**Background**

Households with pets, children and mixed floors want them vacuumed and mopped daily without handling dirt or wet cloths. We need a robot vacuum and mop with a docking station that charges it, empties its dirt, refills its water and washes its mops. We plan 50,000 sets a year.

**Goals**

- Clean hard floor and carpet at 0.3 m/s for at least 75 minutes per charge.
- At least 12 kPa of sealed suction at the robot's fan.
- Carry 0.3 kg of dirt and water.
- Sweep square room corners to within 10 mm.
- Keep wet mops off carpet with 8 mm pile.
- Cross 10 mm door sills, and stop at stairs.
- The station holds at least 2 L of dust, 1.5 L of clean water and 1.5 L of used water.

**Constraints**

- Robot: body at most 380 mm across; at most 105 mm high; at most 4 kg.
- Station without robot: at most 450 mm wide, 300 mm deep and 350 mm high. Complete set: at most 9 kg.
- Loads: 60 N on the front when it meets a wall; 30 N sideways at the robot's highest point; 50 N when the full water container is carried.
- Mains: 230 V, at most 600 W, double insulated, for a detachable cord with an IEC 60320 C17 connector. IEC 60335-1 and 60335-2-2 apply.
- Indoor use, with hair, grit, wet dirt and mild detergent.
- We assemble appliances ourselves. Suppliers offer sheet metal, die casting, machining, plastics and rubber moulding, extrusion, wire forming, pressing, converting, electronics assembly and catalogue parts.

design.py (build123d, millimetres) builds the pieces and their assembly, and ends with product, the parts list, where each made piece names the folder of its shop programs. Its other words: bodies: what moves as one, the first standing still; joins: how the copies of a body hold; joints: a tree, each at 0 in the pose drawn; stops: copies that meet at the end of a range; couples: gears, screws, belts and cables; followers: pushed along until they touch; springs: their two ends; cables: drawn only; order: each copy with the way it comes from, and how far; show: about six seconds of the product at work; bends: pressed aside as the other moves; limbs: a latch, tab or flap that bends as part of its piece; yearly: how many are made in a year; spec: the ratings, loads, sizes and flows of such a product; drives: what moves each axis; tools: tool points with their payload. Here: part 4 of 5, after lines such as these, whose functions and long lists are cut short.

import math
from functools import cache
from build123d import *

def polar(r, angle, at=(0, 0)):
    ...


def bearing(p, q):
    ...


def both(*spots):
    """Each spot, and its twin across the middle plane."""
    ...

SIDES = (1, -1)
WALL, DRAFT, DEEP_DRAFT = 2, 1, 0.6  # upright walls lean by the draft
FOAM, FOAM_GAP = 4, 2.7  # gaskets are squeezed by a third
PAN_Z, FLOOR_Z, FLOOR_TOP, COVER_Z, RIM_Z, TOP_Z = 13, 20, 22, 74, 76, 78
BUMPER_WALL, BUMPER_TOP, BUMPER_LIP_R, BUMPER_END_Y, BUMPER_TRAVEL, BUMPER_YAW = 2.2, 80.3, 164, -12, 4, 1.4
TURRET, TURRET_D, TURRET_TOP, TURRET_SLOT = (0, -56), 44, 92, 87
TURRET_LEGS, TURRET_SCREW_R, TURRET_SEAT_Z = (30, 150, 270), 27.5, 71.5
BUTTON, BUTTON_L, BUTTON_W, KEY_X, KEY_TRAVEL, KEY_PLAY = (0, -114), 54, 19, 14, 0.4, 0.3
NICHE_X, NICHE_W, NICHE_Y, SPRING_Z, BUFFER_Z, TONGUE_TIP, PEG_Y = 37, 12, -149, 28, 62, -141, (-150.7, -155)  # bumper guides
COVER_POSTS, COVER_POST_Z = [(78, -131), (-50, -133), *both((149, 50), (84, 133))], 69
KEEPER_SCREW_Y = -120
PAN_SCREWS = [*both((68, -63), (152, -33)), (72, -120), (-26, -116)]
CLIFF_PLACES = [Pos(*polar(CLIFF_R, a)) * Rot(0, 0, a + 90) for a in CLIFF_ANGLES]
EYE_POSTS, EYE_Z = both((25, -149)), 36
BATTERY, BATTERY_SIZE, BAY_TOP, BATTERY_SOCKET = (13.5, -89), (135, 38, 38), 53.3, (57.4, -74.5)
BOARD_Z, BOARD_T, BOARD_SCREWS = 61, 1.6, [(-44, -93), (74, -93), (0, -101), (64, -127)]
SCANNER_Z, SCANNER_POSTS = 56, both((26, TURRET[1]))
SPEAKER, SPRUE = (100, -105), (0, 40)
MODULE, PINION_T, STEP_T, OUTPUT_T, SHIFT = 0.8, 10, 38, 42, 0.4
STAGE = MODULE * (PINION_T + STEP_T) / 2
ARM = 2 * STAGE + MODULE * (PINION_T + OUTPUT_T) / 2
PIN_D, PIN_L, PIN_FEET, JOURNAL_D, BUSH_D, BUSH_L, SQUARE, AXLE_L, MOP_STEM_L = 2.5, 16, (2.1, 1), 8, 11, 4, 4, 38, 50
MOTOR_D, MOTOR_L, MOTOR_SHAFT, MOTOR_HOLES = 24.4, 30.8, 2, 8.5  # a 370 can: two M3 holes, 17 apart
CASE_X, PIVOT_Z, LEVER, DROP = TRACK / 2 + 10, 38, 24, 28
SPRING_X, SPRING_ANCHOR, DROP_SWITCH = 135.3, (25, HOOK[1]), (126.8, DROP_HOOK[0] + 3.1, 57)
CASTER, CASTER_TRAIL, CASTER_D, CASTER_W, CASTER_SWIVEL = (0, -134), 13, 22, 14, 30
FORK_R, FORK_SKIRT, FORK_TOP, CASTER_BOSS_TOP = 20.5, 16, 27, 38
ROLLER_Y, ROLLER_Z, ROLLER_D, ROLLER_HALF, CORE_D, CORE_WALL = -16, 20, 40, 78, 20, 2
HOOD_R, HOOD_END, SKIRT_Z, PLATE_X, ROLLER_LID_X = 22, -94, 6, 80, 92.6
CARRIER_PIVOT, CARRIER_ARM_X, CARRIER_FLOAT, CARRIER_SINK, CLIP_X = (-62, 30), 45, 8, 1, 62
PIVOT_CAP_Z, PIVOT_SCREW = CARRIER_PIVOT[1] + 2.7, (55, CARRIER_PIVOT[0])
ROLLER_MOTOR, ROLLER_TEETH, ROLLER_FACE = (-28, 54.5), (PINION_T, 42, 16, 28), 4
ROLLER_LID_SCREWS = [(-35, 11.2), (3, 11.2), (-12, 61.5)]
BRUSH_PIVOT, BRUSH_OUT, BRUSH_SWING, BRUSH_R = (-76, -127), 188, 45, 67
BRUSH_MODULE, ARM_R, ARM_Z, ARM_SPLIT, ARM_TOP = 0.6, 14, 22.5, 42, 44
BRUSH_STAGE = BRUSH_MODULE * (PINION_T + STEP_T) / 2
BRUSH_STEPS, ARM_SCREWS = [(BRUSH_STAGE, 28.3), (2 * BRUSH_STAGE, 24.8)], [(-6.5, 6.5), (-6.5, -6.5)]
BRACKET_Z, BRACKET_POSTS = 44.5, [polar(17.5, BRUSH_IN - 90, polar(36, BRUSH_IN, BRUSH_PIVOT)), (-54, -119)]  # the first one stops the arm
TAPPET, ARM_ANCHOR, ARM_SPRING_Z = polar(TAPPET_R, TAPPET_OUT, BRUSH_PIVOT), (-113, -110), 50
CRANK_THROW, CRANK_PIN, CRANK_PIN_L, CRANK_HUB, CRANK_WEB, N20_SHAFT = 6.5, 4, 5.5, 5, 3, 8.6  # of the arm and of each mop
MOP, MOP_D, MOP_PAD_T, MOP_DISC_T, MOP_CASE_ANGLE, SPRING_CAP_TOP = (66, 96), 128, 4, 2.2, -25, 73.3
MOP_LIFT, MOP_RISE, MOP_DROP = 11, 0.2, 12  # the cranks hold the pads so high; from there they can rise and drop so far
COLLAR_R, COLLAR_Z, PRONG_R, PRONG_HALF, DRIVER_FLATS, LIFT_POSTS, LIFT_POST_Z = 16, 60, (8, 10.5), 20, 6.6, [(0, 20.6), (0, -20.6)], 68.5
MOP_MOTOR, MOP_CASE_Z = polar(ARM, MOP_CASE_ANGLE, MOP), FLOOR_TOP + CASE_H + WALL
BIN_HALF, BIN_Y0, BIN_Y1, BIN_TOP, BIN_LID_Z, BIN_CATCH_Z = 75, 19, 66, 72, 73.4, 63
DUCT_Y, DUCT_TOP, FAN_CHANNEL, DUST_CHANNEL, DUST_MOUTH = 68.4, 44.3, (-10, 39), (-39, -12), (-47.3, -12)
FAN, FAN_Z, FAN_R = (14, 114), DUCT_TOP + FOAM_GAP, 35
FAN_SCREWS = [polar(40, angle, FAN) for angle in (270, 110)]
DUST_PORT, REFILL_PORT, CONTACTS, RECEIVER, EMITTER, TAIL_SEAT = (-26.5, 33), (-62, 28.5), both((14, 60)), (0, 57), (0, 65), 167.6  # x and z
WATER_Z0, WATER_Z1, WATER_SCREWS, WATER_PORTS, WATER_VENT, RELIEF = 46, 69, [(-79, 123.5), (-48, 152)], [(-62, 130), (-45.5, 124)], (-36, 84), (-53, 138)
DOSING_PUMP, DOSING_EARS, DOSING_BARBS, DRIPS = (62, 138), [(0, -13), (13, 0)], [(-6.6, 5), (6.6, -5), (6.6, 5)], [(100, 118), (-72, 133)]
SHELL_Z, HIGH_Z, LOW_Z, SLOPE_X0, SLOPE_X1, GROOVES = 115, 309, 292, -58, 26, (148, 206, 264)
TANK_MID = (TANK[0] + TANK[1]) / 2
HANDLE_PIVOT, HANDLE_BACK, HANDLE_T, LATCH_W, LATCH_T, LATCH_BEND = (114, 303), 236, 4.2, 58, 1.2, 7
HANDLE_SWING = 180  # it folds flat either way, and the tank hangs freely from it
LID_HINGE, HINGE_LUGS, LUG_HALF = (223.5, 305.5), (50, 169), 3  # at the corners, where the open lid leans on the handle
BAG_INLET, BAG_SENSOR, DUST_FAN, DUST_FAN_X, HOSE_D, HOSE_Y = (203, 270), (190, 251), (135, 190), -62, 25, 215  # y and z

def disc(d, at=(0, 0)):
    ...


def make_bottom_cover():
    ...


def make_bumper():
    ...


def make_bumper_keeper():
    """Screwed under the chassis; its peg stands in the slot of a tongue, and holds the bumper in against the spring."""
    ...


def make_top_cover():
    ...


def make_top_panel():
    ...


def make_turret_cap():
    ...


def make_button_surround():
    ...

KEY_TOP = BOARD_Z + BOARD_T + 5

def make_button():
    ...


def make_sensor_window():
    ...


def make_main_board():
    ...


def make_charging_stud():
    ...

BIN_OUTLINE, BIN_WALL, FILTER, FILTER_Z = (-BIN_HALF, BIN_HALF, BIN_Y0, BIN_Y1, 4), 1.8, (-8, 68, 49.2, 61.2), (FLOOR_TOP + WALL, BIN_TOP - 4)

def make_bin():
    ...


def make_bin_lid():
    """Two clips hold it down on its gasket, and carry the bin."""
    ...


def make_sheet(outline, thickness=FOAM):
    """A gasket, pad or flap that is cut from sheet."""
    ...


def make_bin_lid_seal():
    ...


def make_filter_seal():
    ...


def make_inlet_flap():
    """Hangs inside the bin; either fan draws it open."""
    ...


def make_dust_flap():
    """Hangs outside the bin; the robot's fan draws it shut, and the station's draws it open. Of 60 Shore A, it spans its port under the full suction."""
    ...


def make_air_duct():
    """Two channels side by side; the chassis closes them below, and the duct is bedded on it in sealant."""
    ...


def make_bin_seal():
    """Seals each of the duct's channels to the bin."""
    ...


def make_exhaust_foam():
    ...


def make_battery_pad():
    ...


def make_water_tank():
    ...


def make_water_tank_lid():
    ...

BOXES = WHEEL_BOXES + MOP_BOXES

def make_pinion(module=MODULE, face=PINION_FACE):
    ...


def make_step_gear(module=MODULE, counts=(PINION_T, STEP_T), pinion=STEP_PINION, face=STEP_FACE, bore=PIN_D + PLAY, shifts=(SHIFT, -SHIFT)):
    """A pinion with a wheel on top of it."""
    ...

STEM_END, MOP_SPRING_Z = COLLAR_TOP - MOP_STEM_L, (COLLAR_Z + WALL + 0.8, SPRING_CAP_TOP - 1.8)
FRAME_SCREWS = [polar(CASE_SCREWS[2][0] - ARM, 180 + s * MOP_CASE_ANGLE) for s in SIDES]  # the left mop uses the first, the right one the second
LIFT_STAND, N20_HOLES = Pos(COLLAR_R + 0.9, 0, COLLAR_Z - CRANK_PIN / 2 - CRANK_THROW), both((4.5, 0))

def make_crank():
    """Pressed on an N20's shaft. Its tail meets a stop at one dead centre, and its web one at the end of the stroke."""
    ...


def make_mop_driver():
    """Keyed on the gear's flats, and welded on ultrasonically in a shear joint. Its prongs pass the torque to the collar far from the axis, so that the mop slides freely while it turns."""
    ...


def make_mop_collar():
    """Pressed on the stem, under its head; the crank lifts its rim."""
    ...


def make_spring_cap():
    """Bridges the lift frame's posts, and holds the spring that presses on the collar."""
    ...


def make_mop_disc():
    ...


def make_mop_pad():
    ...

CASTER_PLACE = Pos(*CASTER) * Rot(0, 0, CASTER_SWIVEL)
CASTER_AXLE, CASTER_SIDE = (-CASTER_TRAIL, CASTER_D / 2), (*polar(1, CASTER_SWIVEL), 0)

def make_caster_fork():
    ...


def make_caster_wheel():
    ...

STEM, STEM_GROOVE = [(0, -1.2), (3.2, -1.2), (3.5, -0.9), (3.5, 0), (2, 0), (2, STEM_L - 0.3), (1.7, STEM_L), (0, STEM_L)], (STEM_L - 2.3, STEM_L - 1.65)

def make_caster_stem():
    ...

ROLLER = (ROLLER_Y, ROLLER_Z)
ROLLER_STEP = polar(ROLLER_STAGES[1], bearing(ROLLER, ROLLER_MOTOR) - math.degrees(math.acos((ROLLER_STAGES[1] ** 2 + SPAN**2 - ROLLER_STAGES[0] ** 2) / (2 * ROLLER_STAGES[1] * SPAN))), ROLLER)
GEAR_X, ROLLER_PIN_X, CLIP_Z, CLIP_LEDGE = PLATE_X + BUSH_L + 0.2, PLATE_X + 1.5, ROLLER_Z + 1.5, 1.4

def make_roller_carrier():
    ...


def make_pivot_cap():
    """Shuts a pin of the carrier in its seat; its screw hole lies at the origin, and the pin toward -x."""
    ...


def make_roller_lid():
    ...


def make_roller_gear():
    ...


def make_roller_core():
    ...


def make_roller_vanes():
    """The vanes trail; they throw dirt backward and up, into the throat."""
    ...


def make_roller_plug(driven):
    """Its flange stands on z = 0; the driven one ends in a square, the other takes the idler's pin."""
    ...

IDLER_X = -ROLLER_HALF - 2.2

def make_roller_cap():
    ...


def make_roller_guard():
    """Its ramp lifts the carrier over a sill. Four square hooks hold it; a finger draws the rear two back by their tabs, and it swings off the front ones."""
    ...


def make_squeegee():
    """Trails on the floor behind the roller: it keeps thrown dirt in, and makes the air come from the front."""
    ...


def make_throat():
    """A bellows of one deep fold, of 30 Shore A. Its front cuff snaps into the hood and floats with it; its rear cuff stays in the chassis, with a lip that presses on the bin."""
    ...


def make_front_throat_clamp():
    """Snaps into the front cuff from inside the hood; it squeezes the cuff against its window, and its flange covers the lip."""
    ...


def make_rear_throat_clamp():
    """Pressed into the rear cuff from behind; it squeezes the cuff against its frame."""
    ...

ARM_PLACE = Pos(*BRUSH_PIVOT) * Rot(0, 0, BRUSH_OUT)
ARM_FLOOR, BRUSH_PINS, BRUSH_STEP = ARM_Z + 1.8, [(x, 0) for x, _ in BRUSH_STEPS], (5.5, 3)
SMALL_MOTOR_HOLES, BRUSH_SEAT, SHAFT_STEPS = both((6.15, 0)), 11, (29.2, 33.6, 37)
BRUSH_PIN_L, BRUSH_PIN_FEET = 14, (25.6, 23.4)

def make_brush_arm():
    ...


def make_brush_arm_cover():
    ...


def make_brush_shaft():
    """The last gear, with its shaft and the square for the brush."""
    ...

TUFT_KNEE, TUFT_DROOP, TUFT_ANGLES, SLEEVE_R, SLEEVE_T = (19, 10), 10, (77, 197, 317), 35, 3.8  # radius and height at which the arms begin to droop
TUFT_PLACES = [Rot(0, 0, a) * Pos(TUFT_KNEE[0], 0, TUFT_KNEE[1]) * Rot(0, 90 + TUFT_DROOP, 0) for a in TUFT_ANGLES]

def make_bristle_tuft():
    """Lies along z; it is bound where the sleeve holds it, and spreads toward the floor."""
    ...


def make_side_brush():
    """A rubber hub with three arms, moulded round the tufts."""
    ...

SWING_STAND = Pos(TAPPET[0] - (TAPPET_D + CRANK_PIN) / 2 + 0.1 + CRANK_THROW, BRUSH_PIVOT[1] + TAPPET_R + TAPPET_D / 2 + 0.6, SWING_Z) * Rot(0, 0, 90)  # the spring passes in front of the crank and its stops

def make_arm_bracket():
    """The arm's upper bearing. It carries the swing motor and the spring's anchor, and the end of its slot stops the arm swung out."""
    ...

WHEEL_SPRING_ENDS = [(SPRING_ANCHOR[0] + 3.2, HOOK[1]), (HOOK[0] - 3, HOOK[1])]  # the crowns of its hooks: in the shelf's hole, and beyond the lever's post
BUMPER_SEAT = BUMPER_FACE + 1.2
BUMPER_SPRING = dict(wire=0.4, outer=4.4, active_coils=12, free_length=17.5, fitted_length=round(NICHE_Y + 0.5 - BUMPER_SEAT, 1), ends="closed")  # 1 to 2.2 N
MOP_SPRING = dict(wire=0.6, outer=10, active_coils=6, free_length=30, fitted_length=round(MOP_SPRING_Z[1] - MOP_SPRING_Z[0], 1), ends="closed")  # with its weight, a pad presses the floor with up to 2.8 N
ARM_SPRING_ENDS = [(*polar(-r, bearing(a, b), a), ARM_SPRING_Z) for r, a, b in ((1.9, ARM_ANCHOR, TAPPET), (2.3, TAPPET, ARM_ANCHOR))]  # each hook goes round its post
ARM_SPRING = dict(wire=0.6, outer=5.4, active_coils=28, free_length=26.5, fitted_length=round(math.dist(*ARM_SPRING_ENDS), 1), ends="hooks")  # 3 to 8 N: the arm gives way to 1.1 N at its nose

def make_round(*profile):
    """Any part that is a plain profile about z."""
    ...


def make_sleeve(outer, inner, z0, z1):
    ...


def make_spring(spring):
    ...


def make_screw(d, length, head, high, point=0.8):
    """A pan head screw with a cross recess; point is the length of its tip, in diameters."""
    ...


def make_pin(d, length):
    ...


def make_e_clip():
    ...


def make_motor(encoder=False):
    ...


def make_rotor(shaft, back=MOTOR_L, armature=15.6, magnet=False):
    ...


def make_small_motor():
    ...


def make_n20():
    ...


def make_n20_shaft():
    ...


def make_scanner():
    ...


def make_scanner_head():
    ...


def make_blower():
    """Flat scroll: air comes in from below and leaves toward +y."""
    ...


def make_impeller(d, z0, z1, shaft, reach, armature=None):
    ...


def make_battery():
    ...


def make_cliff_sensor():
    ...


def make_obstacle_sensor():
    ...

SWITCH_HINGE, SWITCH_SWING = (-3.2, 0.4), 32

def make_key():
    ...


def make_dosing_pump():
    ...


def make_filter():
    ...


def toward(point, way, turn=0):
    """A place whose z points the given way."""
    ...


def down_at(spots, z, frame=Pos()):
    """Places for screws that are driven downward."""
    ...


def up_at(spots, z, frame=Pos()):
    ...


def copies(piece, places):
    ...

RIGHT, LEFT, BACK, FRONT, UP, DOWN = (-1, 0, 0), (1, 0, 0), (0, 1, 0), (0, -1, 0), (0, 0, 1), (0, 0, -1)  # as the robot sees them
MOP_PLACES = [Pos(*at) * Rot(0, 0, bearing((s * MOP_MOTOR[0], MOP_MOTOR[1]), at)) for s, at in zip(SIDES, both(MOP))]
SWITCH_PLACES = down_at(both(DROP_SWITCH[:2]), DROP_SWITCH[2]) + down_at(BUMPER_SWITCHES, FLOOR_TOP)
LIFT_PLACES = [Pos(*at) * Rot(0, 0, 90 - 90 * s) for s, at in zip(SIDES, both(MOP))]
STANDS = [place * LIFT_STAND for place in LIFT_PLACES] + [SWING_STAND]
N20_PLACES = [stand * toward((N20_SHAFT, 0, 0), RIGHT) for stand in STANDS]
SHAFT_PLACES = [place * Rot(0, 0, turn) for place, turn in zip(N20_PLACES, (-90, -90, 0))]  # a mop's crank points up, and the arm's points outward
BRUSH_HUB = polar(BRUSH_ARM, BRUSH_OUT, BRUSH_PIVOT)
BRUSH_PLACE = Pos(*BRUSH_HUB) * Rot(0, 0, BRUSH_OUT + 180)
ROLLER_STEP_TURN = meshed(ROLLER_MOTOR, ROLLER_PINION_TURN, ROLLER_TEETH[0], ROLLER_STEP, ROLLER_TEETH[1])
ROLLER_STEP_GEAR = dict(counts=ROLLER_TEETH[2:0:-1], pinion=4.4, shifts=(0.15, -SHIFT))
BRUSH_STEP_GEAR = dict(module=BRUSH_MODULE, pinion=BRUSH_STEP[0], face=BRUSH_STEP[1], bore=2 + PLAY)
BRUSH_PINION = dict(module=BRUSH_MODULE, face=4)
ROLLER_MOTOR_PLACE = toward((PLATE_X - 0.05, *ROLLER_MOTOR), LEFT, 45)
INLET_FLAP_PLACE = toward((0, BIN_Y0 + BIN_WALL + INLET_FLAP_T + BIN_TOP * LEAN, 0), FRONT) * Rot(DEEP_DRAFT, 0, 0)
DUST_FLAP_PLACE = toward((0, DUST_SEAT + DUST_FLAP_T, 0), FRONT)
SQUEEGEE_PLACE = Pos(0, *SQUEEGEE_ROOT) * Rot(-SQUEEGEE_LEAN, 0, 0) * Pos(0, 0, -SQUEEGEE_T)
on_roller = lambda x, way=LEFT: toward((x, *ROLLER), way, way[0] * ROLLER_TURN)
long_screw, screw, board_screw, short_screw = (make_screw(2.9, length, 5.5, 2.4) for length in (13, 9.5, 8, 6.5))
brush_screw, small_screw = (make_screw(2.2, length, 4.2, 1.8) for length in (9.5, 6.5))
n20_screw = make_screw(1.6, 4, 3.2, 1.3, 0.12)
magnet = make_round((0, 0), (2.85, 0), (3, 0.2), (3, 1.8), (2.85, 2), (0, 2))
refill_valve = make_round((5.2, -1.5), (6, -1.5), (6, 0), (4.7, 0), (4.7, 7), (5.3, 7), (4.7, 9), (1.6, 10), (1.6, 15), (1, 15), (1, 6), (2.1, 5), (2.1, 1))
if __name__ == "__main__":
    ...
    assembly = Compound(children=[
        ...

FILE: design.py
        *copies(screw, [place * Pos(*at, MOP_CASE_Z + WALL) for place, at in zip(LIFT_PLACES, FRAME_SCREWS)]),  # Lift frame screw
        *copies(make_n20(), N20_PLACES[:2]),  # Lift motor
        *copies(make_n20_shaft(), SHAFT_PLACES[:2]),  # Lift shaft
        *copies(n20_screw, [at for place in N20_PLACES[:2] for at in down_at(N20_HOLES, WALL, place)]),  # Lift motor screw
        *copies(make_crank(), [place * Pos(0, 0, N20_SHAFT - CRANK_HUB) for place in SHAFT_PLACES]),  # Crank

        *copies(make_mop_driver(), MOP_PLACES),  # Mop driver
        *copies(make_mop_collar(), MOP_PLACES),  # Mop collar
        *copies(make_sleeve(12, 8.4, 0, 0.8), down_at(both(MOP), COLLAR_Z + WALL)),  # Thrust washer
        *copies(make_spring(MOP_SPRING), down_at(both(MOP), MOP_SPRING_Z[0])),  # Mop spring
        *copies(make_spring_cap(), LIFT_PLACES),  # Spring cap
        *copies(screw, [at for place in LIFT_PLACES for at in down_at(LIFT_POSTS, LIFT_POST_Z + WALL, place)]),  # Spring cap screw
        *copies(make_mop_disc(), MOP_PLACES),  # Mop disc
        *copies(make_mop_pad(), down_at(both(MOP), MOP_LIFT)),  # Mop pad
        *copies(magnet, down_at(both(MOP), STEM_END - 2) + down_at(COVER_POSTS, RIM_Z - 2.5)),  # Magnet
        CASTER_PLACE * make_caster_fork(),  # Caster fork-1
        CASTER_PLACE * Pos(0, 0, FORK_TOP - 4) * make_caster_stem(),  # Caster stem-1
        Pos(*CASTER, FORK_TOP - 4 + STEM_GROOVE[0]) * make_e_clip(),  # Caster clip-1
        CASTER_PLACE * toward((0, *CASTER_AXLE), LEFT) * make_caster_wheel(),  # Caster wheel-1
        CASTER_PLACE * toward((-10, *CASTER_AXLE), LEFT) * make_pin(3, 20),  # Caster pin-1
        make_roller_carrier(),  # Roller carrier-1
        ROLLER_MOTOR_PLACE * make_motor(),  # Roller motor-1
        ROLLER_MOTOR_PLACE * make_rotor(12.2),  # Roller rotor-1
        toward((ROLLER_PIN_X, *ROLLER_STEP), LEFT) * make_pin(PIN_D, 12),  # Roller gear pin-1
        toward((GEAR_X, *ROLLER_STEP), LEFT, ROLLER_STEP_TURN) * make_step_gear(**ROLLER_STEP_GEAR),  # Roller step gear-1
        on_roller(GEAR_X) * make_roller_gear(),  # Roller gear-1
        make_roller_lid(),  # Roller gear lid-1
        *copies(screw, [toward((ROLLER_LID_X + 1.8, *at), LEFT) for at in ROLLER_LID_SCREWS]),  # Roller lid screw
        on_roller(0) * make_roller_core(),  # Roller core-1
        on_roller(0) * make_roller_vanes(),  # Roller vanes-1
        on_roller(ROLLER_HALF) * make_roller_plug(True),  # Drive plug-1
        on_roller(-ROLLER_HALF, RIGHT) * make_roller_plug(False),  # Idler plug-1
        on_roller(-ROLLER_HALF + 4, RIGHT) * make_pin(3, 10),  # Idler pin-1
        on_roller(IDLER_X, RIGHT) * make_sleeve(5.2, 3, 0, 4),  # Idler inner ring-1
        on_roller(IDLER_X, RIGHT) * make_sleeve(10, 5.3, 0, 4),  # Idler outer ring-1
        make_roller_cap(),  # Roller cap-1
        make_roller_guard(),  # Roller guard-1
        SQUEEGEE_PLACE * make_squeegee(),  # Squeegee-1
        *copies(make_pivot_cap(), [Pos(*at, PIVOT_CAP_Z) * Rot(0, 0, 90 - 90 * s) for s, at in zip(SIDES, both(PIVOT_SCREW))]),  # Pivot cap
        *copies(screw, down_at(both(PIVOT_SCREW), PIVOT_CAP_Z + WALL)),  # Pivot cap screw
        make_throat(),  # Throat-1
        make_front_throat_clamp(),  # Front throat clamp-1
        make_rear_throat_clamp(),  # Rear throat clamp-1
        ARM_PLACE * make_brush_arm(),  # Brush arm-1
        ARM_PLACE * make_brush_arm_cover(),  # Brush arm cover-1
        ARM_PLACE * Pos(0, 0, ARM_TOP) * Rot(180, 0, 0) * make_small_motor(),  # Brush motor-1
        ARM_PLACE * Pos(0, 0, ARM_TOP) * Rot(180, 0, 0) * make_rotor(10.5, 24.5, 12.4),  # Brush rotor-1
        *copies(make_screw(2, 4, 4, 1.6, 0.12), up_at(SMALL_MOTOR_HOLES, ARM_SPLIT, ARM_PLACE)),  # Brush motor screw
        ARM_PLACE * Pos(0, 0, 33.5) * make_pinion(**BRUSH_PINION),  # Brush pinion-1
        *copies(make_pin(2, BRUSH_PIN_L), [ARM_PLACE * Pos(*at, foot) for at, foot in zip(BRUSH_PINS, BRUSH_PIN_FEET)]),  # Brush gear pin
        *copies(make_step_gear(**BRUSH_STEP_GEAR), [ARM_PLACE * Pos(x, 0, z) for x, z in BRUSH_STEPS]),  # Brush step gear
        BRUSH_PLACE * make_brush_shaft(),  # Brush shaft-1
        *copies(small_screw, up_at(ARM_SCREWS, ARM_SPLIT - 11.8, ARM_PLACE)),  # Brush arm screw
        BRUSH_PLACE * make_side_brush(),  # Side brush-1
        *copies(make_bristle_tuft(), [BRUSH_PLACE * at for at in TUFT_PLACES]),  # Bristle tuft
        *copies(brush_screw, up_at([BRUSH_HUB], TUFT_KNEE[1] - SLEEVE_T / 2)),  # Brush screw
        make_arm_bracket(),  # Arm bracket-1
        N20_PLACES[2] * make_n20(),  # Swing motor-1
        SHAFT_PLACES[2] * make_n20_shaft(),  # Swing shaft-1
        toward(ARM_SPRING_ENDS[0], (*polar(1, bearing(ARM_ANCHOR, TAPPET)), 0)) * make_spring(ARM_SPRING),  # Arm spring-1
        *copies(n20_screw, down_at(N20_HOLES, WALL, N20_PLACES[2])),  # Swing motor screw
        *copies(screw, down_at(BRACKET_POSTS, BRACKET_Z + WALL)),  # Bracket screw
        make_air_duct(),  # Air duct-1
        toward((0, DUCT_Y, 0), FRONT) * make_bin_seal(),  # Bin seal-1
        Pos(*FAN, FAN_Z) * make_blower(),  # Blower-1
        Pos(*FAN, FAN_Z) * make_impeller(54, 3.5, 12, 3, 21.5),  # Impeller-1
        toward((FAN[0] + 24, FAN[1] + 36, FAN_Z + 11), BACK) * make_exhaust_foam(),  # Exhaust foam-1
        *copies(screw, up_at(FAN_SCREWS, FLOOR_Z) + down_at(FAN_SCREWS, FAN_Z + WALL)),  # Duct screw
        make_water_tank(),  # Water tank-1
        make_water_tank_lid(),  # Water tank lid-1
        Pos(*WATER_VENT, WATER_Z1 + 1.8) * make_sheet(disc(8), 0.3),  # Tank vent-1
        Pos(*DOSING_PUMP, FLOOR_TOP + 7) * make_dosing_pump(),  # Dosing pump-1
        *copies(screw, down_at(WATER_SCREWS, WATER_Z1) + down_at(DOSING_EARS, FLOOR_TOP + 9, Pos(*DOSING_PUMP))),  # Water screw
        toward((REFILL_PORT[0], 158.5, REFILL_PORT[1]), FRONT) * refill_valve,  # Refill valve-1
        *copies(make_charging_stud(), [toward((x, TAIL_SEAT, z), BACK) for x, z in CONTACTS]),  # Charging stud
        *copies(make_cliff_sensor(), CLIFF_PLACES),  # Cliff sensor
        make_obstacle_sensor(),  # Obstacle sensor-1
        make_sensor_window(),  # Sensor window-1
        Pos(*SPEAKER, FLOOR_TOP) * make_round((0, 1), (8, 0), (10, 0), (10, 2.5), (6, 5), (0, 5)),  # Speaker-1
        Pos(*TURRET, SCANNER_Z) * make_scanner(),  # Scanner-1
        Pos(*TURRET, SCANNER_Z) * make_scanner_head(),  # Scanner head-1
        *copies(screw, down_at(EYE_POSTS, EYE_Z + WALL) + down_at(SCANNER_POSTS, SCANNER_Z + WALL)),  # Sensor screw
        Pos(0, 0, BOARD_Z) * make_main_board(),  # Main board-1
        *copies(make_key(), down_at(both((KEY_X, BUTTON[1])), BOARD_Z + BOARD_T)),  # Key
        *copies(make_round((0, -2.5), (1.75, -2.5), (1.75, 0), (0, 0)), down_at(both((KEY_X, BUTTON[1])), KEY_TOP)),  # Key plunger
        *copies(board_screw, down_at(BOARD_SCREWS, BOARD_Z + BOARD_T)),  # Board screw
        Pos(*BATTERY, PAN_Z + WALL) * make_battery(),  # Battery-1
        toward((BATTERY[0] + BATTERY_SIZE[0] / 2, BATTERY[1], PAN_Z + WALL + BATTERY_SIZE[2] / 2), LEFT) * make_battery_pad(),  # Battery pad-1
        make_bumper(),  # Bumper-1
        *copies(make_spring(BUMPER_SPRING), [toward((x, BUMPER_SEAT, SPRING_Z), BACK) for x in (NICHE_X, -NICHE_X)]),  # Bumper spring
        *copies(make_bumper_keeper(), down_at(both((NICHE_X, 0)), 0)),  # Bumper keeper
        *copies(screw, up_at(both((NICHE_X, KEEPER_SCREW_Y)), FLOOR_Z - WALL)),  # Keeper screw
        make_bottom_cover(),  # Bottom cover-1
        *copies(screw, up_at(PAN_SCREWS, FLOOR_Z - WALL)),  # Bottom screw
        make_top_cover(),  # Top cover-1
        *copies(screw, down_at(COVER_POSTS, COVER_POST_Z + WALL)),  # Cover screw
        make_turret_cap(),  # Turret cap-1
        *copies(small_screw, down_at([polar(TURRET_SCREW_R, a, TURRET) for a in TURRET_LEGS], TURRET_SEAT_Z + 1.8)),  # Turret screw
        make_button(),  # Button-1
        make_button_surround(),  # Button surround-1
        make_bin(),  # Bin-1
        INLET_FLAP_PLACE * make_inlet_flap(),  # Inlet flap-1
        DUST_FLAP_PLACE * make_dust_flap(),  # Dust flap-1
        make_filter(),  # Filter-1
        toward((0, FILTER[3] + FOAM - 0.2, 0), FRONT) * make_filter_seal(),  # Filter seal-1
        make_bin_lid(),  # Bin lid-1
        Pos(0, 0, BIN_LID_Z - 2) * make_bin_lid_seal(),  # Bin lid seal-1
        make_top_panel(),  # Top panel-1
    ])


# ---------------------------------------------------------------- product

WHITE, GREY, DARK, CHARCOAL, BLACK, NATURAL = "#e9e9e9 plastic", "#c9c9c9 plastic", "#3a3a3c plastic", "#252527 plastic", "#161618 plastic", "#f1eee2 plastic"
POM = "acetal (POM)"
MADE = {
    ("ABS V0", WHITE): ["Shell"],
    ("ABS V0", GREY): ["Bag box"],
    ("ABS V0", CHARCOAL): ["Base", "Deck", "Dock wall", "Service cover"],
    ("ABS", WHITE): ["Chassis", "Bumper", "Top cover", "Top panel", "Button", "Water tank", "Water tank lid"],
    ("ABS", GREY): ["Bottom cover", "Air duct", "Arm bracket", "Roller carrier", "Roller gear lid", "Roller guard", "Roller cap", "Roller core", "Drive plug", "Idler plug", "Mop disc", "Wheel hub", "Spring cap", "Lift frame", "Pivot cap", "Riser", "Front throat clamp", "Rear throat clamp"],
    ("ABS", CHARCOAL): ["Wash tray", "Left wheel housing", "Right wheel housing"],
    ("ABS", BLACK): ["Dust lid", "Tank well", "Tank", "Tank lid", "Button surround"],
    ("PA6-GF30", BLACK): ["Gear case", "Left arm lid", "Right arm lid", "Mop gear lid", "Tank handle"],
    ("PC", WHITE): ["Turret cap"],
    ("PC", "clear"): ["Bin", "Bin lid"],
    ("PC", BLACK): ["Sensor window"],
    (POM, NATURAL): ["Pinion", "Step gear", "Wheel gear", "Mop gear", "Roller step gear", "Roller gear", "Brush pinion", "Brush step gear", "Brush shaft", "Crank", "Mop driver", "Mop collar", "Bumper keeper"],
    (POM, WHITE): ["Brush arm cover"],
    (POM, BLACK): ["Caster wheel"],
    ("PA6", DARK): ["Caster fork"],
    ("PA6", WHITE): ["Brush arm"],
    ("TPU", "black rubber"): ["Tyre"],
    ("TPU", "#555557 plastic"): ["Side brush"],
    ("TPE", "#c8442a plastic"): ["Roller vanes"],
    ("TPE", GREY): ["Throat"],
    ("rubber EPDM", "black rubber"): ["Inlet flap", "Dust flap", "Squeegee"],
    ("foam", "black foam"): ["Bin seal", "Bin lid seal", "Filter seal", "Fan gasket", "Dock mouth", "Dust lid seal", "Tank seal", "Battery pad", "Exhaust foam"],  # closed-cell, but open-cell at the exhaust
    ("felt", "grey felt"): ["Mop pad"],
    ("cold-heading steel C10C", "zinc steel"): ["Wheel axle", "Caster stem"],
    ("stainless steel 430", "stainless steel"): ["Mop stem"],
    ("brass C260", "nickel"): ["Charging stud"],
    ("phosphor bronze", "nickel"): ["Charging leaf"],
    ("stainless steel 304", "stainless steel"): ["Wheel spring", "Bumper spring", "Mop spring", "Arm spring"],
    ("FR4", "green"): ["Main board", "Dock board"],
}
STANDARD = {
    "TAPPING 2.9x13": ["Mop screw"],
    "TAPPING 2.9x9.5": ["Pump screw", "Deck screw", "Station screw", "Station fan screw", "Shell screw", "Arm screw", "Housing screw", "Roller lid screw", "Bracket screw", "Duct screw", "Water screw", "Sensor screw", "Bottom screw", "Cover screw", "Spring cap screw", "Lift frame screw", "Pivot cap screw", "Keeper screw", "Service cover screw"],
    "TAPPING 2.9x8": ["Dock board screw", "Board screw"], "TAPPING 2.9x6.5": ["Leaf screw"],
    "TAPPING 2.2x9.5": ["Brush screw"], "TAPPING 2.2x6.5": ["Switch screw", "Brush arm screw", "Turret screw"],
    "ISO7045 M3x5": ["Motor screw"], "ISO7045 M2x4": ["Brush motor screw"], "ISO7045 M1.6x4": ["Swing motor screw", "Lift motor screw"],  # these with a locking patch
    "ISO2338 2.5x16": ["Gear pin"], "ISO2338 2.5x12": ["Roller gear pin"], "ISO2338 2x14": ["Brush gear pin"],
    "BEARING 623": ["Idler inner ring", "Idler outer ring"], "DIN6799 3.2": ["Caster clip"], "MAGNET 6x2": ["Magnet"], "FOOT 10x3": ["Foot"], "ORING 9.8x2": ["Port seal"],
}


def unit(name, finish, material, grams, **more):
    return {"bought": name, "finish": finish, "material": material, "grams": grams, **more}


def tapped(d, pitch, spots, depth):
    return [{"male": False, "d": d, "pitch": pitch, "from": [*at, 0], "to": [*at, -depth]} for at in spots]


def motor(stator, rotor, name, grams, threads=(), finish="zinc steel", material="steel"):
    return {stator: unit(name, finish, material, grams[0], threads=list(threads)), rotor: unit(name, "steel" if threads else BLACK, material, grams[1])}


M3_HOLES = tapped(3, 0.5, both((MOTOR_HOLES, 0)), 4.5)
UNITS = {
    **motor("Wheel motor", "Wheel rotor", "370 DC motor 14.4 V 5 W, 6000 rpm, with Hall encoder and knurled shaft", (40, 14), M3_HOLES),
    **motor("Mop motor", "Mop rotor", "370 DC motor 14.4 V 4 W, 9700 rpm, with PTC protector and knurled shaft", (36, 13), M3_HOLES),
    **motor("Roller motor", "Roller rotor", "370 DC motor 14.4 V 8 W, 9000 rpm, with PTC protector and knurled shaft", (38, 14), M3_HOLES),
    **motor("Brush motor", "Brush rotor", "FK-130 DC motor 14.4 V 1.5 W, 10000 rpm, with PTC protector and knurled shaft", (17, 6), tapped(2, 0.4, SMALL_MOTOR_HOLES, 3.5)),
    **{piece: words for job in ("Swing", "Lift") for piece, words in motor(f"{job} motor", f"{job} shaft", "N20 gear motor 12 V 1 W, 298:1, 60 rpm", (9, 1), tapped(1.6, 0.35, N20_HOLES, 3)).items()},
    **motor("Scanner", "Scanner head", "dToF laser scanner 5 V 1 W with brushless motor", (28, 17), finish=BLACK, material="PC"),
    **motor("Blower", "Impeller", "brushless blower motor 14.4 V 25 W with driver, 15 kPa sealed at 52000 rpm", (105, 25), finish=WHITE, material="PC"),
    **motor("Station fan", "Station impeller", "vacuum motor 230 V 550 W, 15 kPa, double insulated, with thermal fuse", (480, 210), finish=DARK),
    **{name: unit(f"grooved pin {size}, stainless, to ISO 8745", "stainless steel", "stainless steel 303", grams) for name, size, grams in (("Caster pin", "3 x 20", 1.1), ("Idler pin", "3 x 10", 0.5), ("Lid pin", "3 x 10", 0.5), ("Handle pin", "4 x 10", 1))},
    "Bush": unit("sintered bronze bush 8 x 11 x 4", "bronze", "sintered bronze", 1.2),
    "Thrust washer": unit("nylon washer 8.4 x 12 x 0.8", NATURAL, "PA6", 0.05),
    "Bristle tuft": unit("tuft of nylon 6 bristles 0.2 x 44, bound at one end", "#2b2b2d plastic", "PA6", 0.15),
    "Battery": unit("Li-ion battery pack 14.4 V 5200 mAh, 4S2P 18650, with protection board and thermistor", "#1f7fd6 plastic", "PVC", 410),
    **{name: unit("lever microswitch 30 V 0.1 A", *made) for name, *made in (("Switch", BLACK, "PBT-GF30", 0.45), ("Switch lever", "stainless steel", "stainless steel 304", 0.05))},
    **{name: unit("tactile switch 6 x 6 x 5, 12 V 50 mA", BLACK, "PA6", grams) for name, grams in (("Key", 0.25), ("Key plunger", 0.03))},
    "Cliff sensor": unit("infrared cliff sensor 3.3 V, snap-in", BLACK, "PC", 2),
    "Obstacle sensor": unit("time-of-flight obstacle sensor 3.3 V", BLACK, "PC", 7),
    "Dock receiver": unit("infrared receiver 3.3 V, 38 kHz", BLACK, "PC", 0.5),
    "Link emitter": unit("infrared LED 5 mm, flat top, 940 nm 1.3 V 50 mA", "clear", "PC", 0.2),
    "Bag sensor": unit("reflective infrared sensor 5 mm, 5 V", BLACK, "PC", 0.4),
    "Level sensor": unit("non-contact capacitive liquid level sensor 5 V", BLACK, "ABS", 1.5),
    "Beacon": {"bought": "LED 5", "finish": "clear"},  # infrared
    "Speaker": unit("speaker 20 mm, 8 ohm 1 W", BLACK, "steel", 4),
    "Dosing pump": unit("two-channel peristaltic pump 5 V 1 W", DARK, "PA6", 18),
    "Refill valve": unit("duckbill inlet valve 9 mm with sealing mouth and hose stem", "black rubber", "rubber EPDM", 1),
    "Tank vent": unit("self-adhesive vent 8 mm, membrane on a polyester carrier", WHITE, "PET", 0.02),
    "Filter": unit("HEPA filter 76 x 44 x 12", "white paper", "paper", 14),
    "Dust bag": unit("nonwoven dust bag 2.5 L with collar and rubber neck", "white fabric", "fabric", 35),
    "Dust hose": unit("suction hose 25 x 28", DARK, "PVC", 45, flexible=True),
    "Hose clamp": unit("spring band hose clamp 28 x 7", "zinc steel", "spring steel", 4),
    "Tank valve": unit("snap-in check valve 7 mm, opens at 5 kPa", "white rubber", "silicone", 0.7),
    "Drain elbow": unit("hose elbow 5 mm with suction foot", DARK, "ABS", 0.5),
    "Drain socket": unit("rubber bulkhead socket for 5 mm tube, with hose stem", "black rubber", "rubber EPDM", 0.6),
    "Drain plug": unit("rubber plug for a 16 mm hole", "black rubber", "rubber EPDM", 1.6),
    "Hose clip": unit("spring band hose clip 6 x 3.5", "zinc steel", "spring steel", 0.35),
    "Clean pump": unit("diaphragm pump 24 V 6 W with changeover valve", DARK, "PA6", 95),
    "Used pump": unit("self-priming diaphragm pump 24 V 6 W", DARK, "PA6", 80),
    "Power box": unit("enclosed power supply 230 V to 24 V 2 A, class II, with fuse and fan relay", BLACK, "PC V0", 290),
    "Mains inlet": unit("snap-in mains inlet IEC 60320 C18, 250 V 10 A", BLACK, "PA6 V0", 7),
}
PIECES = {name: {"folder": name.lower().replace(" ", "_"), "material": material, "finish": finish} for (material, finish), names in MADE.items() for name in names}
PIECES |= {name: {"bought": standard} for standard, names in STANDARD.items() for name in names} | UNITS
PIECES["Charging leaf"]["flexible"] = True


def n(name, *numbers):
    """Names of copies."""
    return [f"{name}-{k}" for k in numbers or (1,)]


def one(*names):
    return [f"{name}-1" for name in names]


def upto(name, count):
    return n(name, *range(1, count + 1))


def hinge(name, parent, at, axis, **more):
    return {"name": name, "type": "hinge", "on": parent, "moves": name, "at": list(at), "axis": list(axis), **more}


def slide(name, parent, at, axis, travel, back=0, **more):
    return {**hinge(name, parent, at, axis, **more), "type": "slide", "range": [-back, travel]}


def gearing(follows, drive, driven_t, driver_t, between):
    return {"follows": follows, "drive": drive, "ratio": -driver_t / driven_t, "between": between}


def put(names, way=UP, travel=90, **more):
    return {"put": [names] if isinstance(names, str) else names, "from": list(way), "travel": travel, **more}


def first(name):
    return {"put": [name]}


def group(name, *steps):
    return {"group": name, "steps": list(steps)}


def spot(frame, *at):
    return list((frame * Pos(*at)).position)


def lowered(drop):
    """The angle of a crank at which its mop has sunk so far."""
    return round(math.degrees(math.acos(1 - drop / CRANK_THROW)), 1)


BODIES, JOINTS, COUPLES, FOLLOWERS, JOINS, STOPS, SPRINGS, DRIVES, MODULES = {"station": []}, [], [], [], [], [], [], [], []
BODIES["robot"] = [
    *one("Chassis", "Left wheel housing", "Right wheel housing", "Arm bracket", "Arm spring", "Swing motor", "Throat", "Rear throat clamp", "Air duct", "Bin seal", "Blower", "Exhaust foam", "Fan gasket", "Water tank", "Water tank lid", "Tank vent", "Dosing pump", "Refill valve"),
    "Tank valve-3", *one("Dock receiver", "Link emitter", "Obstacle sensor", "Sensor window", "Speaker", "Scanner", "Main board", "Battery", "Battery pad", "Bottom cover", "Top cover", "Turret cap", "Button surround"),
    *upto("Housing screw", 6), *upto("Switch", 4), *upto("Switch screw", 4), *upto("Swing motor screw", 2), *upto("Bracket screw", 2), *upto("Duct screw", 4), *upto("Water screw", 4), *upto("Charging stud", 2),
    *upto("Cliff sensor", 4), *upto("Sensor screw", 4), *upto("Key", 2), *upto("Board screw", 4), *upto("Bottom screw", 6), *upto("Cover screw", 6), *upto("Turret screw", 3), *upto("Wheel spring", 2), *upto("Bumper spring", 2),
    *upto("Pivot cap", 2), *upto("Pivot cap screw", 2), *upto("Bumper keeper", 2), *upto("Keeper screw", 2),
]
JOINTS.append(slide("robot", "station", (0, 0, FLOOR_Z), FRONT, 400, lifts_off=True, comes_out=True))  # its way out of the station; on its two wheels it drives and turns freely

# The four gear sets: two wheels and two mops
for k, (name, box) in enumerate(zip(("left wheel", "right wheel", "left mop", "right mop"), BOXES), 1):
    wheel, j, pair = k < 3, (k - 1) % 2 + 1, (2 * k - 1, 2 * k)
    side, kind = SIDES[j - 1], "Wheel" if wheel else "Mop"
    out, back = ((side, 0, 0), (-side, 0, 0)) if wheel else (DOWN, UP)
    holder, axis = (f"{name} arm", LEFT) if wheel else ("robot", UP)
    case, pinion, axle, output = f"Gear case-{k}", f"Pinion-{k}", f"Wheel axle-{j}" if wheel else f"Mop stem-{j}", f"{kind} gear-{j}"
    stator, rotor, lid = f"{kind} motor-{j}", f"{kind} rotor-{j}", ("Left arm lid-1", "Right arm lid-1", "Mop gear lid-1", "Mop gear lid-2")[k - 1]
    bushes, pins, steps, screws = n("Bush", *pair), n("Gear pin", *pair), n("Step gear", *pair), n("Arm screw" if wheel else "Mop screw", 3 * j - 2, 3 * j - 1, 3 * j)
    BODIES.setdefault(holder, []).extend([case, lid, stator, *bushes, *pins, *screws, *n("Motor screw", *pair)])
    if wheel:
        housing = ("Left wheel housing-1", "Right wheel housing-1")[j - 1]
        JOINTS.append(hinge(holder, "robot", spot(box, 0, 0, 0), RIGHT, range=[0, DROP], lifted=True, holds_by="load", after={"robot": 400}))
        STOPS += [{"joint": holder, "at": 0, "between": [case, housing]}, {"joint": holder, "at": DROP, "between": [lid, housing]}]
        SPRINGS.append({"copy": f"Wheel spring-{j}", "from": ["robot", [side * SPRING_X, *WHEEL_SPRING_ENDS[0]]], "to": [holder, [side * SPRING_X, *WHEEL_SPRING_ENDS[1]]]})
    for body, x, members in ((name, ARM, [output]), (f"{name} second gear", 2 * STAGE, steps[1:]), (f"{name} first gear", STAGE, steps[:1]), (f"{name} rotor", 0, [rotor, pinion])):
        BODIES[body] = members
        JOINTS.append(hinge(body, holder, spot(box, x, 0, 8), axis))
    COUPLES += [gearing(f"{name} second gear", name, PINION_T, OUTPUT_T, [steps[1], output]), gearing(f"{name} first gear", f"{name} second gear", PINION_T, STEP_T, steps), gearing(f"{name} rotor", f"{name} first gear", PINION_T, STEP_T, [pinion, steps[0]])]
    JOINS += [[pinion, rotor, "press"], [bushes[0], case, "press"], [bushes[1], lid, "press"], *([pin, half, "press"] for pin in pins for half in (case, lid))]
    build = [first(case), put(bushes[0], out), put([stator, rotor], back), put(n("Motor screw", *pair) + pins, out), put(output, out), put(steps[1], out), put(steps[0], out), put(pinion, out), put(bushes[1], out), put(lid, out)]
    if wheel:
        hub, tyre = f"Wheel hub-{j}", f"Tyre-{j}"
        BODIES[name] += [hub, tyre, axle]
        JOINS += [[tyre, hub, "overmould"], [axle, hub, "press"], [axle, output, "press"]]
        DRIVES.append({"joint": name, "by": [stator, rotor], "rated": 0.25, "peak": 0.8, "speed": 490, "brake": False})
        build += [put(screws, out), group(f"{name} with tyre", first(hub), put(tyre, back)), put(f"@{name} with tyre", back), put(axle, back)]
    else:
        plate, cloth, magnet_copy, driver, collar, washer, spring, cap = (f"{piece}-{j}" for piece in ("Mop disc", "Mop pad", "Magnet", "Mop driver", "Mop collar", "Thrust washer", "Mop spring", "Spring cap"))
        frame, frame_screw, lift_motor, shaft, crank = (f"{piece}-{j}" for piece in ("Lift frame", "Lift frame screw", "Lift motor", "Lift shaft", "Crank"))
        lift_screws, cap_screws = n("Lift motor screw", 2 * j - 1, 2 * j), n("Spring cap screw", 2 * j - 1, 2 * j)
        BODIES["robot"] += [frame, frame_screw, lift_motor, spring, cap, *lift_screws, *cap_screws]
        BODIES[name].append(driver)
        BODIES[f"{name} float"], BODIES[f"{name} lift"] = [axle, collar, washer, plate, cloth, magnet_copy], [shaft, crank]
        JOINTS.append(slide(f"{name} float", name, (side * MOP[0], MOP[1], 30), DOWN, MOP_DROP, back=MOP_RISE, lifted=True, after={"robot": 400}))
        JOINTS.append(hinge(f"{name} lift", "robot", spot(STANDS[j - 1], 0, 0, 0), (side, 0, 0), range=[0, lowered(MOP_DROP)], after={"robot": 400}))
        FOLLOWERS.append({"joint": f"{name} float", "between": [collar, crank], "toward": 1})
        STOPS += [{"joint": f"{name} float", "at": MOP_DROP, "between": [collar, driver]}, {"joint": f"{name} float", "at": -MOP_RISE, "between": [plate, lid]}]
        SPRINGS.append({"copy": spring, "from": ["robot", [side * MOP[0], MOP[1], MOP_SPRING_Z[1]]], "to": [f"{name} float", [side * MOP[0], MOP[1], MOP_SPRING_Z[0]]]})
        JOINS += [[driver, output, "weld"], [collar, axle, "press"], [crank, shaft, "press"], [magnet_copy, plate, "glue"], [magnet_copy, axle, "magnet"], [cloth, plate, "glue"]]  # the pad clings to hook tape that is stuck on the disc
        DRIVES.append({"joint": name, "by": [stator, rotor], "rated": 0.11, "peak": 0.45, "speed": 960, "brake": False})
        DRIVES.append({"joint": f"{name} lift", "by": [lift_motor, shaft], "rated": 0.06, "peak": 0.125, "speed": 200, "brake": False})
        build += [
            group(f"{name} lift", first(frame), put([lift_motor, shaft], (side, 0, 0)), put(lift_screws, (-side, 0, 0)), put(crank, (-side, 0, 0))), put(f"@{name} lift"), put([frame_screw, driver]),
            group(f"{name} stem", first(collar), put(axle)), put(f"@{name} stem"), *(put(copy) for copy in (washer, spring, cap, cap_screws)),
        ]
        MODULES.append(group(f"{name} disc", first(plate), put(magnet_copy, DOWN), put(cloth, DOWN)))
    MODULES.append(group(f"{name} drive", *build))

PANEL_MAGNETS = n("Magnet", *range(3, 3 + len(COVER_POSTS)))
BODIES |= {
    "caster": one("Caster fork", "Caster stem", "Caster clip", "Caster pin"),
    "caster wheel": one("Caster wheel"),
    "roller carrier": [*one("Roller carrier", "Roller motor", "Roller gear pin", "Roller gear lid", "Idler outer ring", "Roller cap", "Roller guard", "Squeegee", "Front throat clamp"), "Bush-9", *n("Motor screw", 9, 10), *upto("Roller lid screw", 3)],
    "roller": one("Roller gear", "Roller core", "Roller vanes", "Drive plug", "Idler plug", "Idler pin", "Idler inner ring"),
    "roller step gear": one("Roller step gear"),
    "roller rotor": ["Roller rotor-1", "Pinion-5"],
    "brush arm": [*one("Brush arm", "Brush arm cover", "Brush motor"), *upto("Brush motor screw", 2), *upto("Brush gear pin", 2), *upto("Brush arm screw", 2)],
    "swing crank": ["Swing shaft-1", "Crank-3"],
    "side brush": one("Brush shaft", "Side brush", "Brush screw") + upto("Bristle tuft", 3),
    "brush second gear": ["Brush step gear-2"],
    "brush first gear": ["Brush step gear-1"],
    "brush rotor": one("Brush rotor", "Brush pinion"),
    "scanner": one("Scanner head"),
    "fan": one("Impeller"),
    "bumper": one("Bumper"),
    "button": ["Button-1", *upto("Key plunger", 2)],
    "top panel": ["Top panel-1", *PANEL_MAGNETS],
    "bin": one("Bin", "Inlet flap", "Dust flap", "Filter", "Filter seal", "Bin lid", "Bin lid seal"),
    "station fan": one("Station impeller"),
    "dust lid": one("Dust lid", "Dust lid seal"),
    "tank": [*one("Tank", "Riser", "Drain plug"), *upto("Tank valve", 2), *upto("Lid pin", 2), *upto("Handle pin", 2)],
    "tank lid": one("Tank lid", "Tank seal"),
    "tank handle": one("Tank handle"),
}

JOINTS += [
    hinge("caster", "robot", (*CASTER, FORK_TOP + 5), UP),
    hinge("caster wheel", "caster", spot(CASTER_PLACE, 0, *CASTER_AXLE), CASTER_SIDE),
    hinge("roller carrier", "robot", (0, *CARRIER_PIVOT), LEFT, range=[-CARRIER_SINK, CARRIER_FLOAT], lifted=True, holds_by="load"),  # its weight lays the roller on the floor
    hinge("roller", "roller carrier", (0, *ROLLER), LEFT),
    hinge("roller step gear", "roller carrier", (GEAR_X + 4, *ROLLER_STEP), LEFT),
    hinge("roller rotor", "roller carrier", (PLATE_X, *ROLLER_MOTOR), LEFT),
    hinge("brush arm", "robot", (*BRUSH_PIVOT, 35), DOWN, range=[0, BRUSH_SWING]),
    hinge("swing crank", "robot", spot(SWING_STAND, 0, 0, 0), BACK, range=[0, 180]),
    *(hinge(name, "brush arm", spot(ARM_PLACE, k * BRUSH_STAGE, 0, 32), UP) for name, k in (("side brush", 3), ("brush second gear", 2), ("brush first gear", 1), ("brush rotor", 0))),
    hinge("scanner", "robot", (*TURRET, SCANNER_Z + 8), UP),
    hinge("fan", "robot", (*FAN, FAN_Z + 16), UP),
    hinge("bumper", "robot", (0, PEG_Y[0], FLOOR_TOP + 1), BACK, type="turn-slide", about=list(UP), range={"slide": [0, BUMPER_TRAVEL], "turn": [-BUMPER_YAW, BUMPER_YAW]}, after={"bumper.slide": BUMPER_TRAVEL / 3}),  # a knock at the side yaws it onto one switch
    slide("button", "robot", (*BUTTON, COVER_Z), DOWN, KEY_TRAVEL, back=KEY_PLAY, holds_by=one("Key plunger", "Key")),
    slide("top panel", "robot", (0, 0, RIM_Z), UP, 60, comes_out=True, holds_by="hand", after={"robot": 400}),  # six magnets hold it to the heads of the cover's screws
    slide("bin", "robot", (0, 41, 45), UP, 60, comes_out=True, holds_by="hand", after={"robot": 400, "top panel": 60}),
    hinge("station fan", "station", (DUST_FAN_X + 45, *DUST_FAN), LEFT),
    slide("dust lid", "station", (-126, 120, HIGH_Z), UP, 60, loose=True),
    slide("tank", "station", (TANK_MID, HANDLE_PIVOT[0], 200), UP, 190, comes_out=True),
    hinge("tank lid", "tank", (TANK_MID, *LID_HINGE), RIGHT, range=[0, 100], after={"latch": LATCH_BEND}),
    hinge("tank handle", "tank", (TANK_MID, *HANDLE_PIVOT), LEFT, range=[0, HANDLE_SWING], holds_by="hand"),
]
FOLLOWERS.append({"joint": "brush arm", "between": ["Brush arm cover-1", "Crank-3"], "toward": -1})
for k, (place, pusher) in enumerate(zip(SWITCH_PLACES, one("Left arm lid", "Right arm lid", "Bumper", "Bumper")), 1):
    BODIES[f"switch lever {k}"] = n("Switch lever", k)
    JOINTS.append(hinge(f"switch lever {k}", "robot", spot(place, *SWITCH_HINGE, 2), UP, range=[0, SWITCH_SWING]))
    FOLLOWERS.append({"joint": f"switch lever {k}", "between": [f"Switch lever-{k}", pusher], "toward": -1})
COUPLES += [
    gearing("roller step gear", "roller", ROLLER_TEETH[2], ROLLER_TEETH[3], one("Roller step gear", "Roller gear")),
    gearing("roller rotor", "roller step gear", ROLLER_TEETH[0], ROLLER_TEETH[1], ["Pinion-5", "Roller step gear-1"]),
    gearing("brush second gear", "side brush", PINION_T, STEP_T, ["Brush step gear-2", "Brush shaft-1"]),
    gearing("brush first gear", "brush second gear", PINION_T, STEP_T, upto("Brush step gear", 2)),
    gearing("brush rotor", "brush first gear", PINION_T, STEP_T, one("Brush pinion", "Brush step gear")),
]
DRIVES += [{"joint": joint, "by": one(*by), "rated": rated, "peak": peak, "speed": speed, "brake": False} for joint, by, rated, peak, speed in (
    ("roller", ("Roller motor", "Roller rotor"), 0.033, 0.13, 7200),
    ("side brush", ("Brush motor", "Brush rotor"), 0.03, 0.12, 1080),
    ("swing crank", ("Swing motor", "Swing shaft"), 0.06, 0.125, 360),
    ("scanner", ("Scanner", "Scanner head"), 0.002, 0.004, 2160),
    ("fan", ("Blower", "Impeller"), 0.0035, 0.008, 312000),
    ("station fan", ("Station fan", "Station impeller"), 0.1, 0.2, 210000),
)]
STOPS += [
    {"joint": "robot", "at": 0, "between": one("Chassis", "Dock wall")},
    {"joint": "brush arm", "at": 0, "between": one("Brush arm cover", "Arm bracket")},
    {"joint": "brush arm", "at": BRUSH_SWING, "between": one("Brush arm", "Chassis")},
    {"joint": "roller carrier", "at": -CARRIER_SINK, "between": one("Roller carrier", "Chassis")},
    {"joint": "roller carrier", "at": CARRIER_FLOAT, "between": one("Roller carrier", "Top cover")},
    {"joint": "bumper.slide", "at": 0, "between": one("Bumper", "Bumper keeper")},
    {"joint": "bumper.slide", "at": BUMPER_TRAVEL, "between": one("Bumper", "Bumper keeper")},
    {"joint": "button", "at": -KEY_PLAY, "between": one("Button", "Button surround")},
    {"joint": "button", "at": KEY_TRAVEL, "between": one("Key plunger", "Key")},
    {"joint": "tank handle", "at": HANDLE_SWING, "between": one("Tank handle", "Tank well")},
]
SPRINGS += [{"copy": f"Bumper spring-{k}", "from": ["robot", [s * NICHE_X, BUMPER_SEAT + BUMPER_SPRING["fitted_length"], SPRING_Z]], "to": ["bumper", [s * NICHE_X, BUMPER_SEAT, SPRING_Z]]} for k, s in enumerate(SIDES, 1)]
SPRINGS.append({"copy": "Arm spring-1", "from": ["robot", list(ARM_SPRING_ENDS[0])], "to": ["brush arm", list(ARM_SPRING_ENDS[1])]})
JOINS += [[*one(a, b), how] for a, b, how in (
    ("Caster stem", "Caster fork", "press"), ("Caster pin", "Caster fork", "press"), ("Caster clip", "Caster stem", "snap"),
    ("Roller gear pin", "Roller carrier", "press"), ("Drive plug", "Roller core", "glue"), ("Idler plug", "Roller core", "glue"), ("Roller vanes", "Roller core", "press"),
    ("Idler pin", "Idler plug", "press"), ("Idler inner ring", "Idler pin", "press"), ("Idler outer ring", "Roller cap", "press"), ("Roller guard", "Roller carrier", "snap"), ("Throat", "Roller carrier", "snap"), ("Squeegee", "Roller guard", "glue"),
    ("Front throat clamp", "Throat", "snap"), ("Rear throat clamp", "Throat", "press"),
    ("Brush pinion", "Brush rotor", "press"), ("Bin seal", "Air duct", "glue"), ("Fan gasket", "Air duct", "glue"), ("Exhaust foam", "Blower", "glue"), ("Water tank lid", "Water tank", "weld"),
    ("Air duct", "Chassis", "glue"), ("Tank vent", "Water tank lid", "glue"), ("Battery pad", "Battery", "glue"),
    ("Inlet flap", "Bin", "glue"), ("Dust flap", "Bin", "glue"), ("Filter seal", "Filter", "glue"), ("Bin lid seal", "Bin lid", "glue"),
    ("Refill valve", "Chassis", "snap"), ("Dock receiver", "Chassis", "glue"), ("Link emitter", "Chassis", "glue"), ("Sensor window", "Chassis", "glue"), ("Speaker", "Chassis", "glue"), ("Button surround", "Top cover", "glue"), ("Bin lid", "Bin", "snap"),
    ("Wash tray", "Base", "rests"), ("Dock mouth", "Dock wall", "glue"), ("Bag sensor", "Bag box", "glue"), ("Mains inlet", "Shell", "snap"), ("Dust hose", "Dock wall", "clamp"), ("Dust hose", "Bag box", "clamp"),
    ("Drain elbow", "Wash tray", "glue"), ("Drain socket", "Dock wall", "snap"), ("Riser", "Tank", "glue"), ("Drain plug", "Tank", "snap"), ("Tank seal", "Tank lid", "glue"), ("Dust bag", "Bag box", "press"), ("Dust lid seal", "Dust lid", "glue"),
)]
JOINS += [["Crank-3", "Swing shaft-1", "press"], ["Tank valve-3", "Water tank-1", "snap"], ["Pinion-5", "Roller rotor-1", "press"], ["Bush-9", "Roller carrier-1", "press"], ["Fan gasket-2", "Bag box-1", "glue"]] + [[copy, f"{base}-1", how] for names, base, how in (
    (upto("Brush gear pin", 2), "Brush arm", "press"), (upto("Brush gear pin", 2), "Brush arm cover", "press"), (upto("Charging stud", 2), "Chassis", "press"), (upto("Cliff sensor", 4), "Chassis", "snap"), (upto("Key", 2), "Main board", "solder"), (PANEL_MAGNETS, "Top panel", "glue"),
    (upto("Foot", 4), "Base", "glue"), (upto("Hose clamp", 2), "Dust hose", "clamp"), (upto("Tank valve", 2), "Tank", "snap"), (upto("Lid pin", 2) + upto("Handle pin", 2), "Tank", "press"),
    (upto("Beacon", 2) + ["Dock receiver-2", "Link emitter-2", "Level sensor-3"], "Dock wall", "glue"), (upto("Level sensor", 2), "Tank well", "glue"), (upto("Bristle tuft", 3), "Side brush", "overmould"),
) for copy in names]

ROBOT_STEPS = [
    first("Chassis-1"),
    put(upto("Cliff sensor", 4) + one("Speaker", "Obstacle sensor")), *(put([f"Switch-{k}", f"Switch lever-{k}"]) for k in (3, 4)), put(n("Switch screw", 3, 4) + n("Sensor screw", 1, 2)),
    put("Sensor window-1", FRONT), put("Refill valve-1", BACK), put(one("Dock receiver", "Link emitter"), FRONT, 20),
    group("caster", first("Caster fork-1"), put("Caster stem-1", DOWN), put("Caster wheel-1", DOWN), put("Caster pin-1", CASTER_SIDE)), put("@caster", DOWN), put("Caster clip-1", RIGHT, 10),
    *MODULES,
    put("@left wheel drive"), put("@right wheel drive"), put(upto("Wheel spring", 2)),
    *(step for k, side in enumerate(("Left", "Right"), 1) for step in (group(f"housing {k}", first(f"{side} wheel housing-1"), put([f"Switch-{k}", f"Switch lever-{k}"], DOWN), put(f"Switch screw-{k}", DOWN)), put(f"@housing {k}"))),
    put(upto("Housing screw", 6)), put("@left mop drive"), put("@right mop drive"), put(upto("Mop screw", 6), DOWN),
    group("brush arm",
          first("Brush arm-1"), put(upto("Brush gear pin", 2) + one("Brush shaft")), put("Brush step gear-2"), put("Brush step gear-1"),
          group("brush motor", first("Brush arm cover-1"), put(one("Brush motor", "Brush rotor")), put(upto("Brush motor screw", 2) + one("Brush pinion"), DOWN)),
          put("@brush motor"), put(upto("Brush arm screw", 2), DOWN)),
    put("@brush arm"),
    group("swing drive", first("Arm bracket-1"), put(one("Swing motor", "Swing shaft"), BACK), put(upto("Swing motor screw", 2), FRONT), put("Crank-3", FRONT)), put("@swing drive"), put(upto("Bracket screw", 2)),
    {"put": ["Arm spring-1"], "path": [[0, -5.5, 0], [0, 0, 60]]},
    put("Air duct-1"), put(n("Duct screw", 1, 2), DOWN), put("Bin seal-1", FRONT, 20), put("Fan gasket-1"), put(upto("Charging stud", 2), BACK),
    group("blower", {"put": one("Blower", "Impeller")}, put("Exhaust foam-1", BACK)), put("@blower"), put(n("Duct screw", 3, 4)),
    group("water tank", first("Water tank-1"), put("Tank valve-3"), put("Water tank lid-1"), put("Tank vent-1")), put("@water tank"), put("Dosing pump-1"), put(upto("Water screw", 4)),
    group("roller carrier",
          first("Roller carrier-1"), put(one("Roller motor", "Roller rotor"), RIGHT, 20), put(["Bush-9", "Roller gear pin-1", *n("Motor screw", 9, 10)], LEFT), put("Roller gear-1", LEFT), put("Roller step gear-1", LEFT),
          put("Pinion-5", LEFT), put("Roller gear lid-1", LEFT), put(upto("Roller lid screw", 3), LEFT), put("Throat-1", BACK, 20),
          {"put": ["Front throat clamp-1"], "path": [[0, -6, 0], [0, 0, -60]]}, put("Rear throat clamp-1", BACK, 20)),
    put("@roller carrier"), put(upto("Pivot cap", 2)), put(upto("Pivot cap screw", 2)),
    put(one("Scanner", "Scanner head")), put(n("Sensor screw", 3, 4)),
    group("main board", first("Main board-1"), put(one("Key", "Key plunger")), put(["Key-2", "Key plunger-2"])), put("@main board"), put(upto("Board screw", 4)),
    put(upto("Bumper spring", 2), FRONT), put("Bumper-1", FRONT, 200), put(upto("Bumper keeper", 2), DOWN), put(upto("Keeper screw", 2), DOWN),
    group("battery", first("Battery-1"), put("Battery pad-1", LEFT)), put("@battery", DOWN), put("Bottom cover-1", DOWN), put(upto("Bottom screw", 6), DOWN),
    group("roller", first("Roller core-1"), put("Roller vanes-1", LEFT, 170), put("Drive plug-1", LEFT), put("Idler plug-1", RIGHT), put("Idler pin-1", RIGHT), put(one("Idler inner ring", "Idler outer ring"), RIGHT), put("Roller cap-1", RIGHT)),
    {"put": ["@roller"], "path": [[-7, 0, 0], [0, 0, -60]]}, group("roller guard", first("Roller guard-1"), put("Squeegee-1", DOWN)), put("@roller guard", DOWN),
    group("side brush", first("Side brush-1"), *(put(f"Bristle tuft-{k}", Plane(BRUSH_PLACE * at).z_dir) for k, at in enumerate(TUFT_PLACES, 1))), put("@side brush", DOWN), put("Brush screw-1", DOWN),
    put("@left mop disc", DOWN), put("@right mop disc", DOWN),
    put("Top cover-1"), put(upto("Cover screw", 6)), put(one("Turret cap", "Button")), put(upto("Turret screw", 3) + one("Button surround")),
    group("bin",
          first("Bin-1"), {"put": ["Inlet flap-1"], "path": [[0, 5, 0], [0, 0, 60]]}, put("Dust flap-1", BACK), group("filter", first("Filter-1"), put("Filter seal-1", BACK)), put("@filter"),
          group("bin lid", first("Bin lid-1"), put("Bin lid seal-1", DOWN)), put("@bin lid")),
    put("@bin"),
    group("top panel", first("Top panel-1"), put(PANEL_MAGNETS, DOWN)), put("@top panel"),
]
ORDER = [
    first("Base-1"), put(upto("Foot", 4), DOWN), put(one("Clean pump", "Used pump"), travel=120), put(upto("Pump screw", 4), travel=120),
    group("dock wall",
          first("Dock wall-1"), put(upto("Charging leaf", 2) + one("Dock mouth", "Drain socket"), FRONT), put(upto("Leaf screw", 2), FRONT),
          put(upto("Beacon", 2) + ["Dock receiver-2", "Link emitter-2", "Level sensor-3", "Hose clip-3", "Hose clip-4"] + one("Dock board", "Hose clamp"), BACK), put(upto("Dock board screw", 4), BACK)),
    put("@dock wall", travel=120), group("deck", first("Deck-1"), put(upto("Hose clip", 2), DOWN)), put("@deck"), put(upto("Deck screw", 4) + upto("Port seal", 2)),
    group("bag box", first("Bag box-1"), put(["Fan gasket-2", "Hose clamp-2", "Bag sensor-1"], LEFT), put(one("Station fan", "Station impeller"), LEFT), put(upto("Station fan screw", 3), LEFT)),
    put("@bag box", travel=200), put("Power box-1", travel=200), put(n("Station screw", 1, 2, 3, 4), travel=200),
    {"put": ["Dust hose-1"], "in_place": "threaded"},  # its clamps wait on the spigots; the lower one, the water hoses and the plugs are reached through the opening in the base's back
    put("Shell-1", travel=210), put("Mains inlet-1", BACK), group("tank well", first("Tank well-1"), put(upto("Level sensor", 2), BACK)), put(upto("Shell screw", 4) + ["@tank well"], travel=200), put(n("Station screw", 5, 6, 7, 8), travel=200),
    put("Service cover-1", BACK), put(upto("Service cover screw", 4), BACK), {"put": ["Dust bag-1"], "path": [[-6, 0, 0], [0, 0, 200]]},
    group("wash tray", first("Wash tray-1"), put("Drain elbow-1")), {"put": ["@wash tray"], "path": [[0, -12, 0], [0, 0, 7], [0, -180, 0]]},
    group("dust lid", first("Dust lid-1"), put("Dust lid seal-1", DOWN)), put("@dust lid"),
    group("tank",
          first("Tank-1"), put(upto("Tank valve", 2), travel=190), put("Riser-1", travel=190), put("Drain plug-1", DOWN), group("tank lid", first("Tank lid-1"), put("Tank seal-1", DOWN)),
          {"put": ["@tank lid"], "path": [[0, -0.9, 0], [0, 0, 40]]}, put("Lid pin-1", LEFT, 50), put("Lid pin-2", RIGHT, 50), put("Tank handle-1", BACK, 140), put("Handle pin-1", LEFT), put("Handle pin-2", RIGHT)),
    put("@tank", travel=200), group("robot", *ROBOT_STEPS), put("@robot", FRONT, 300),
]
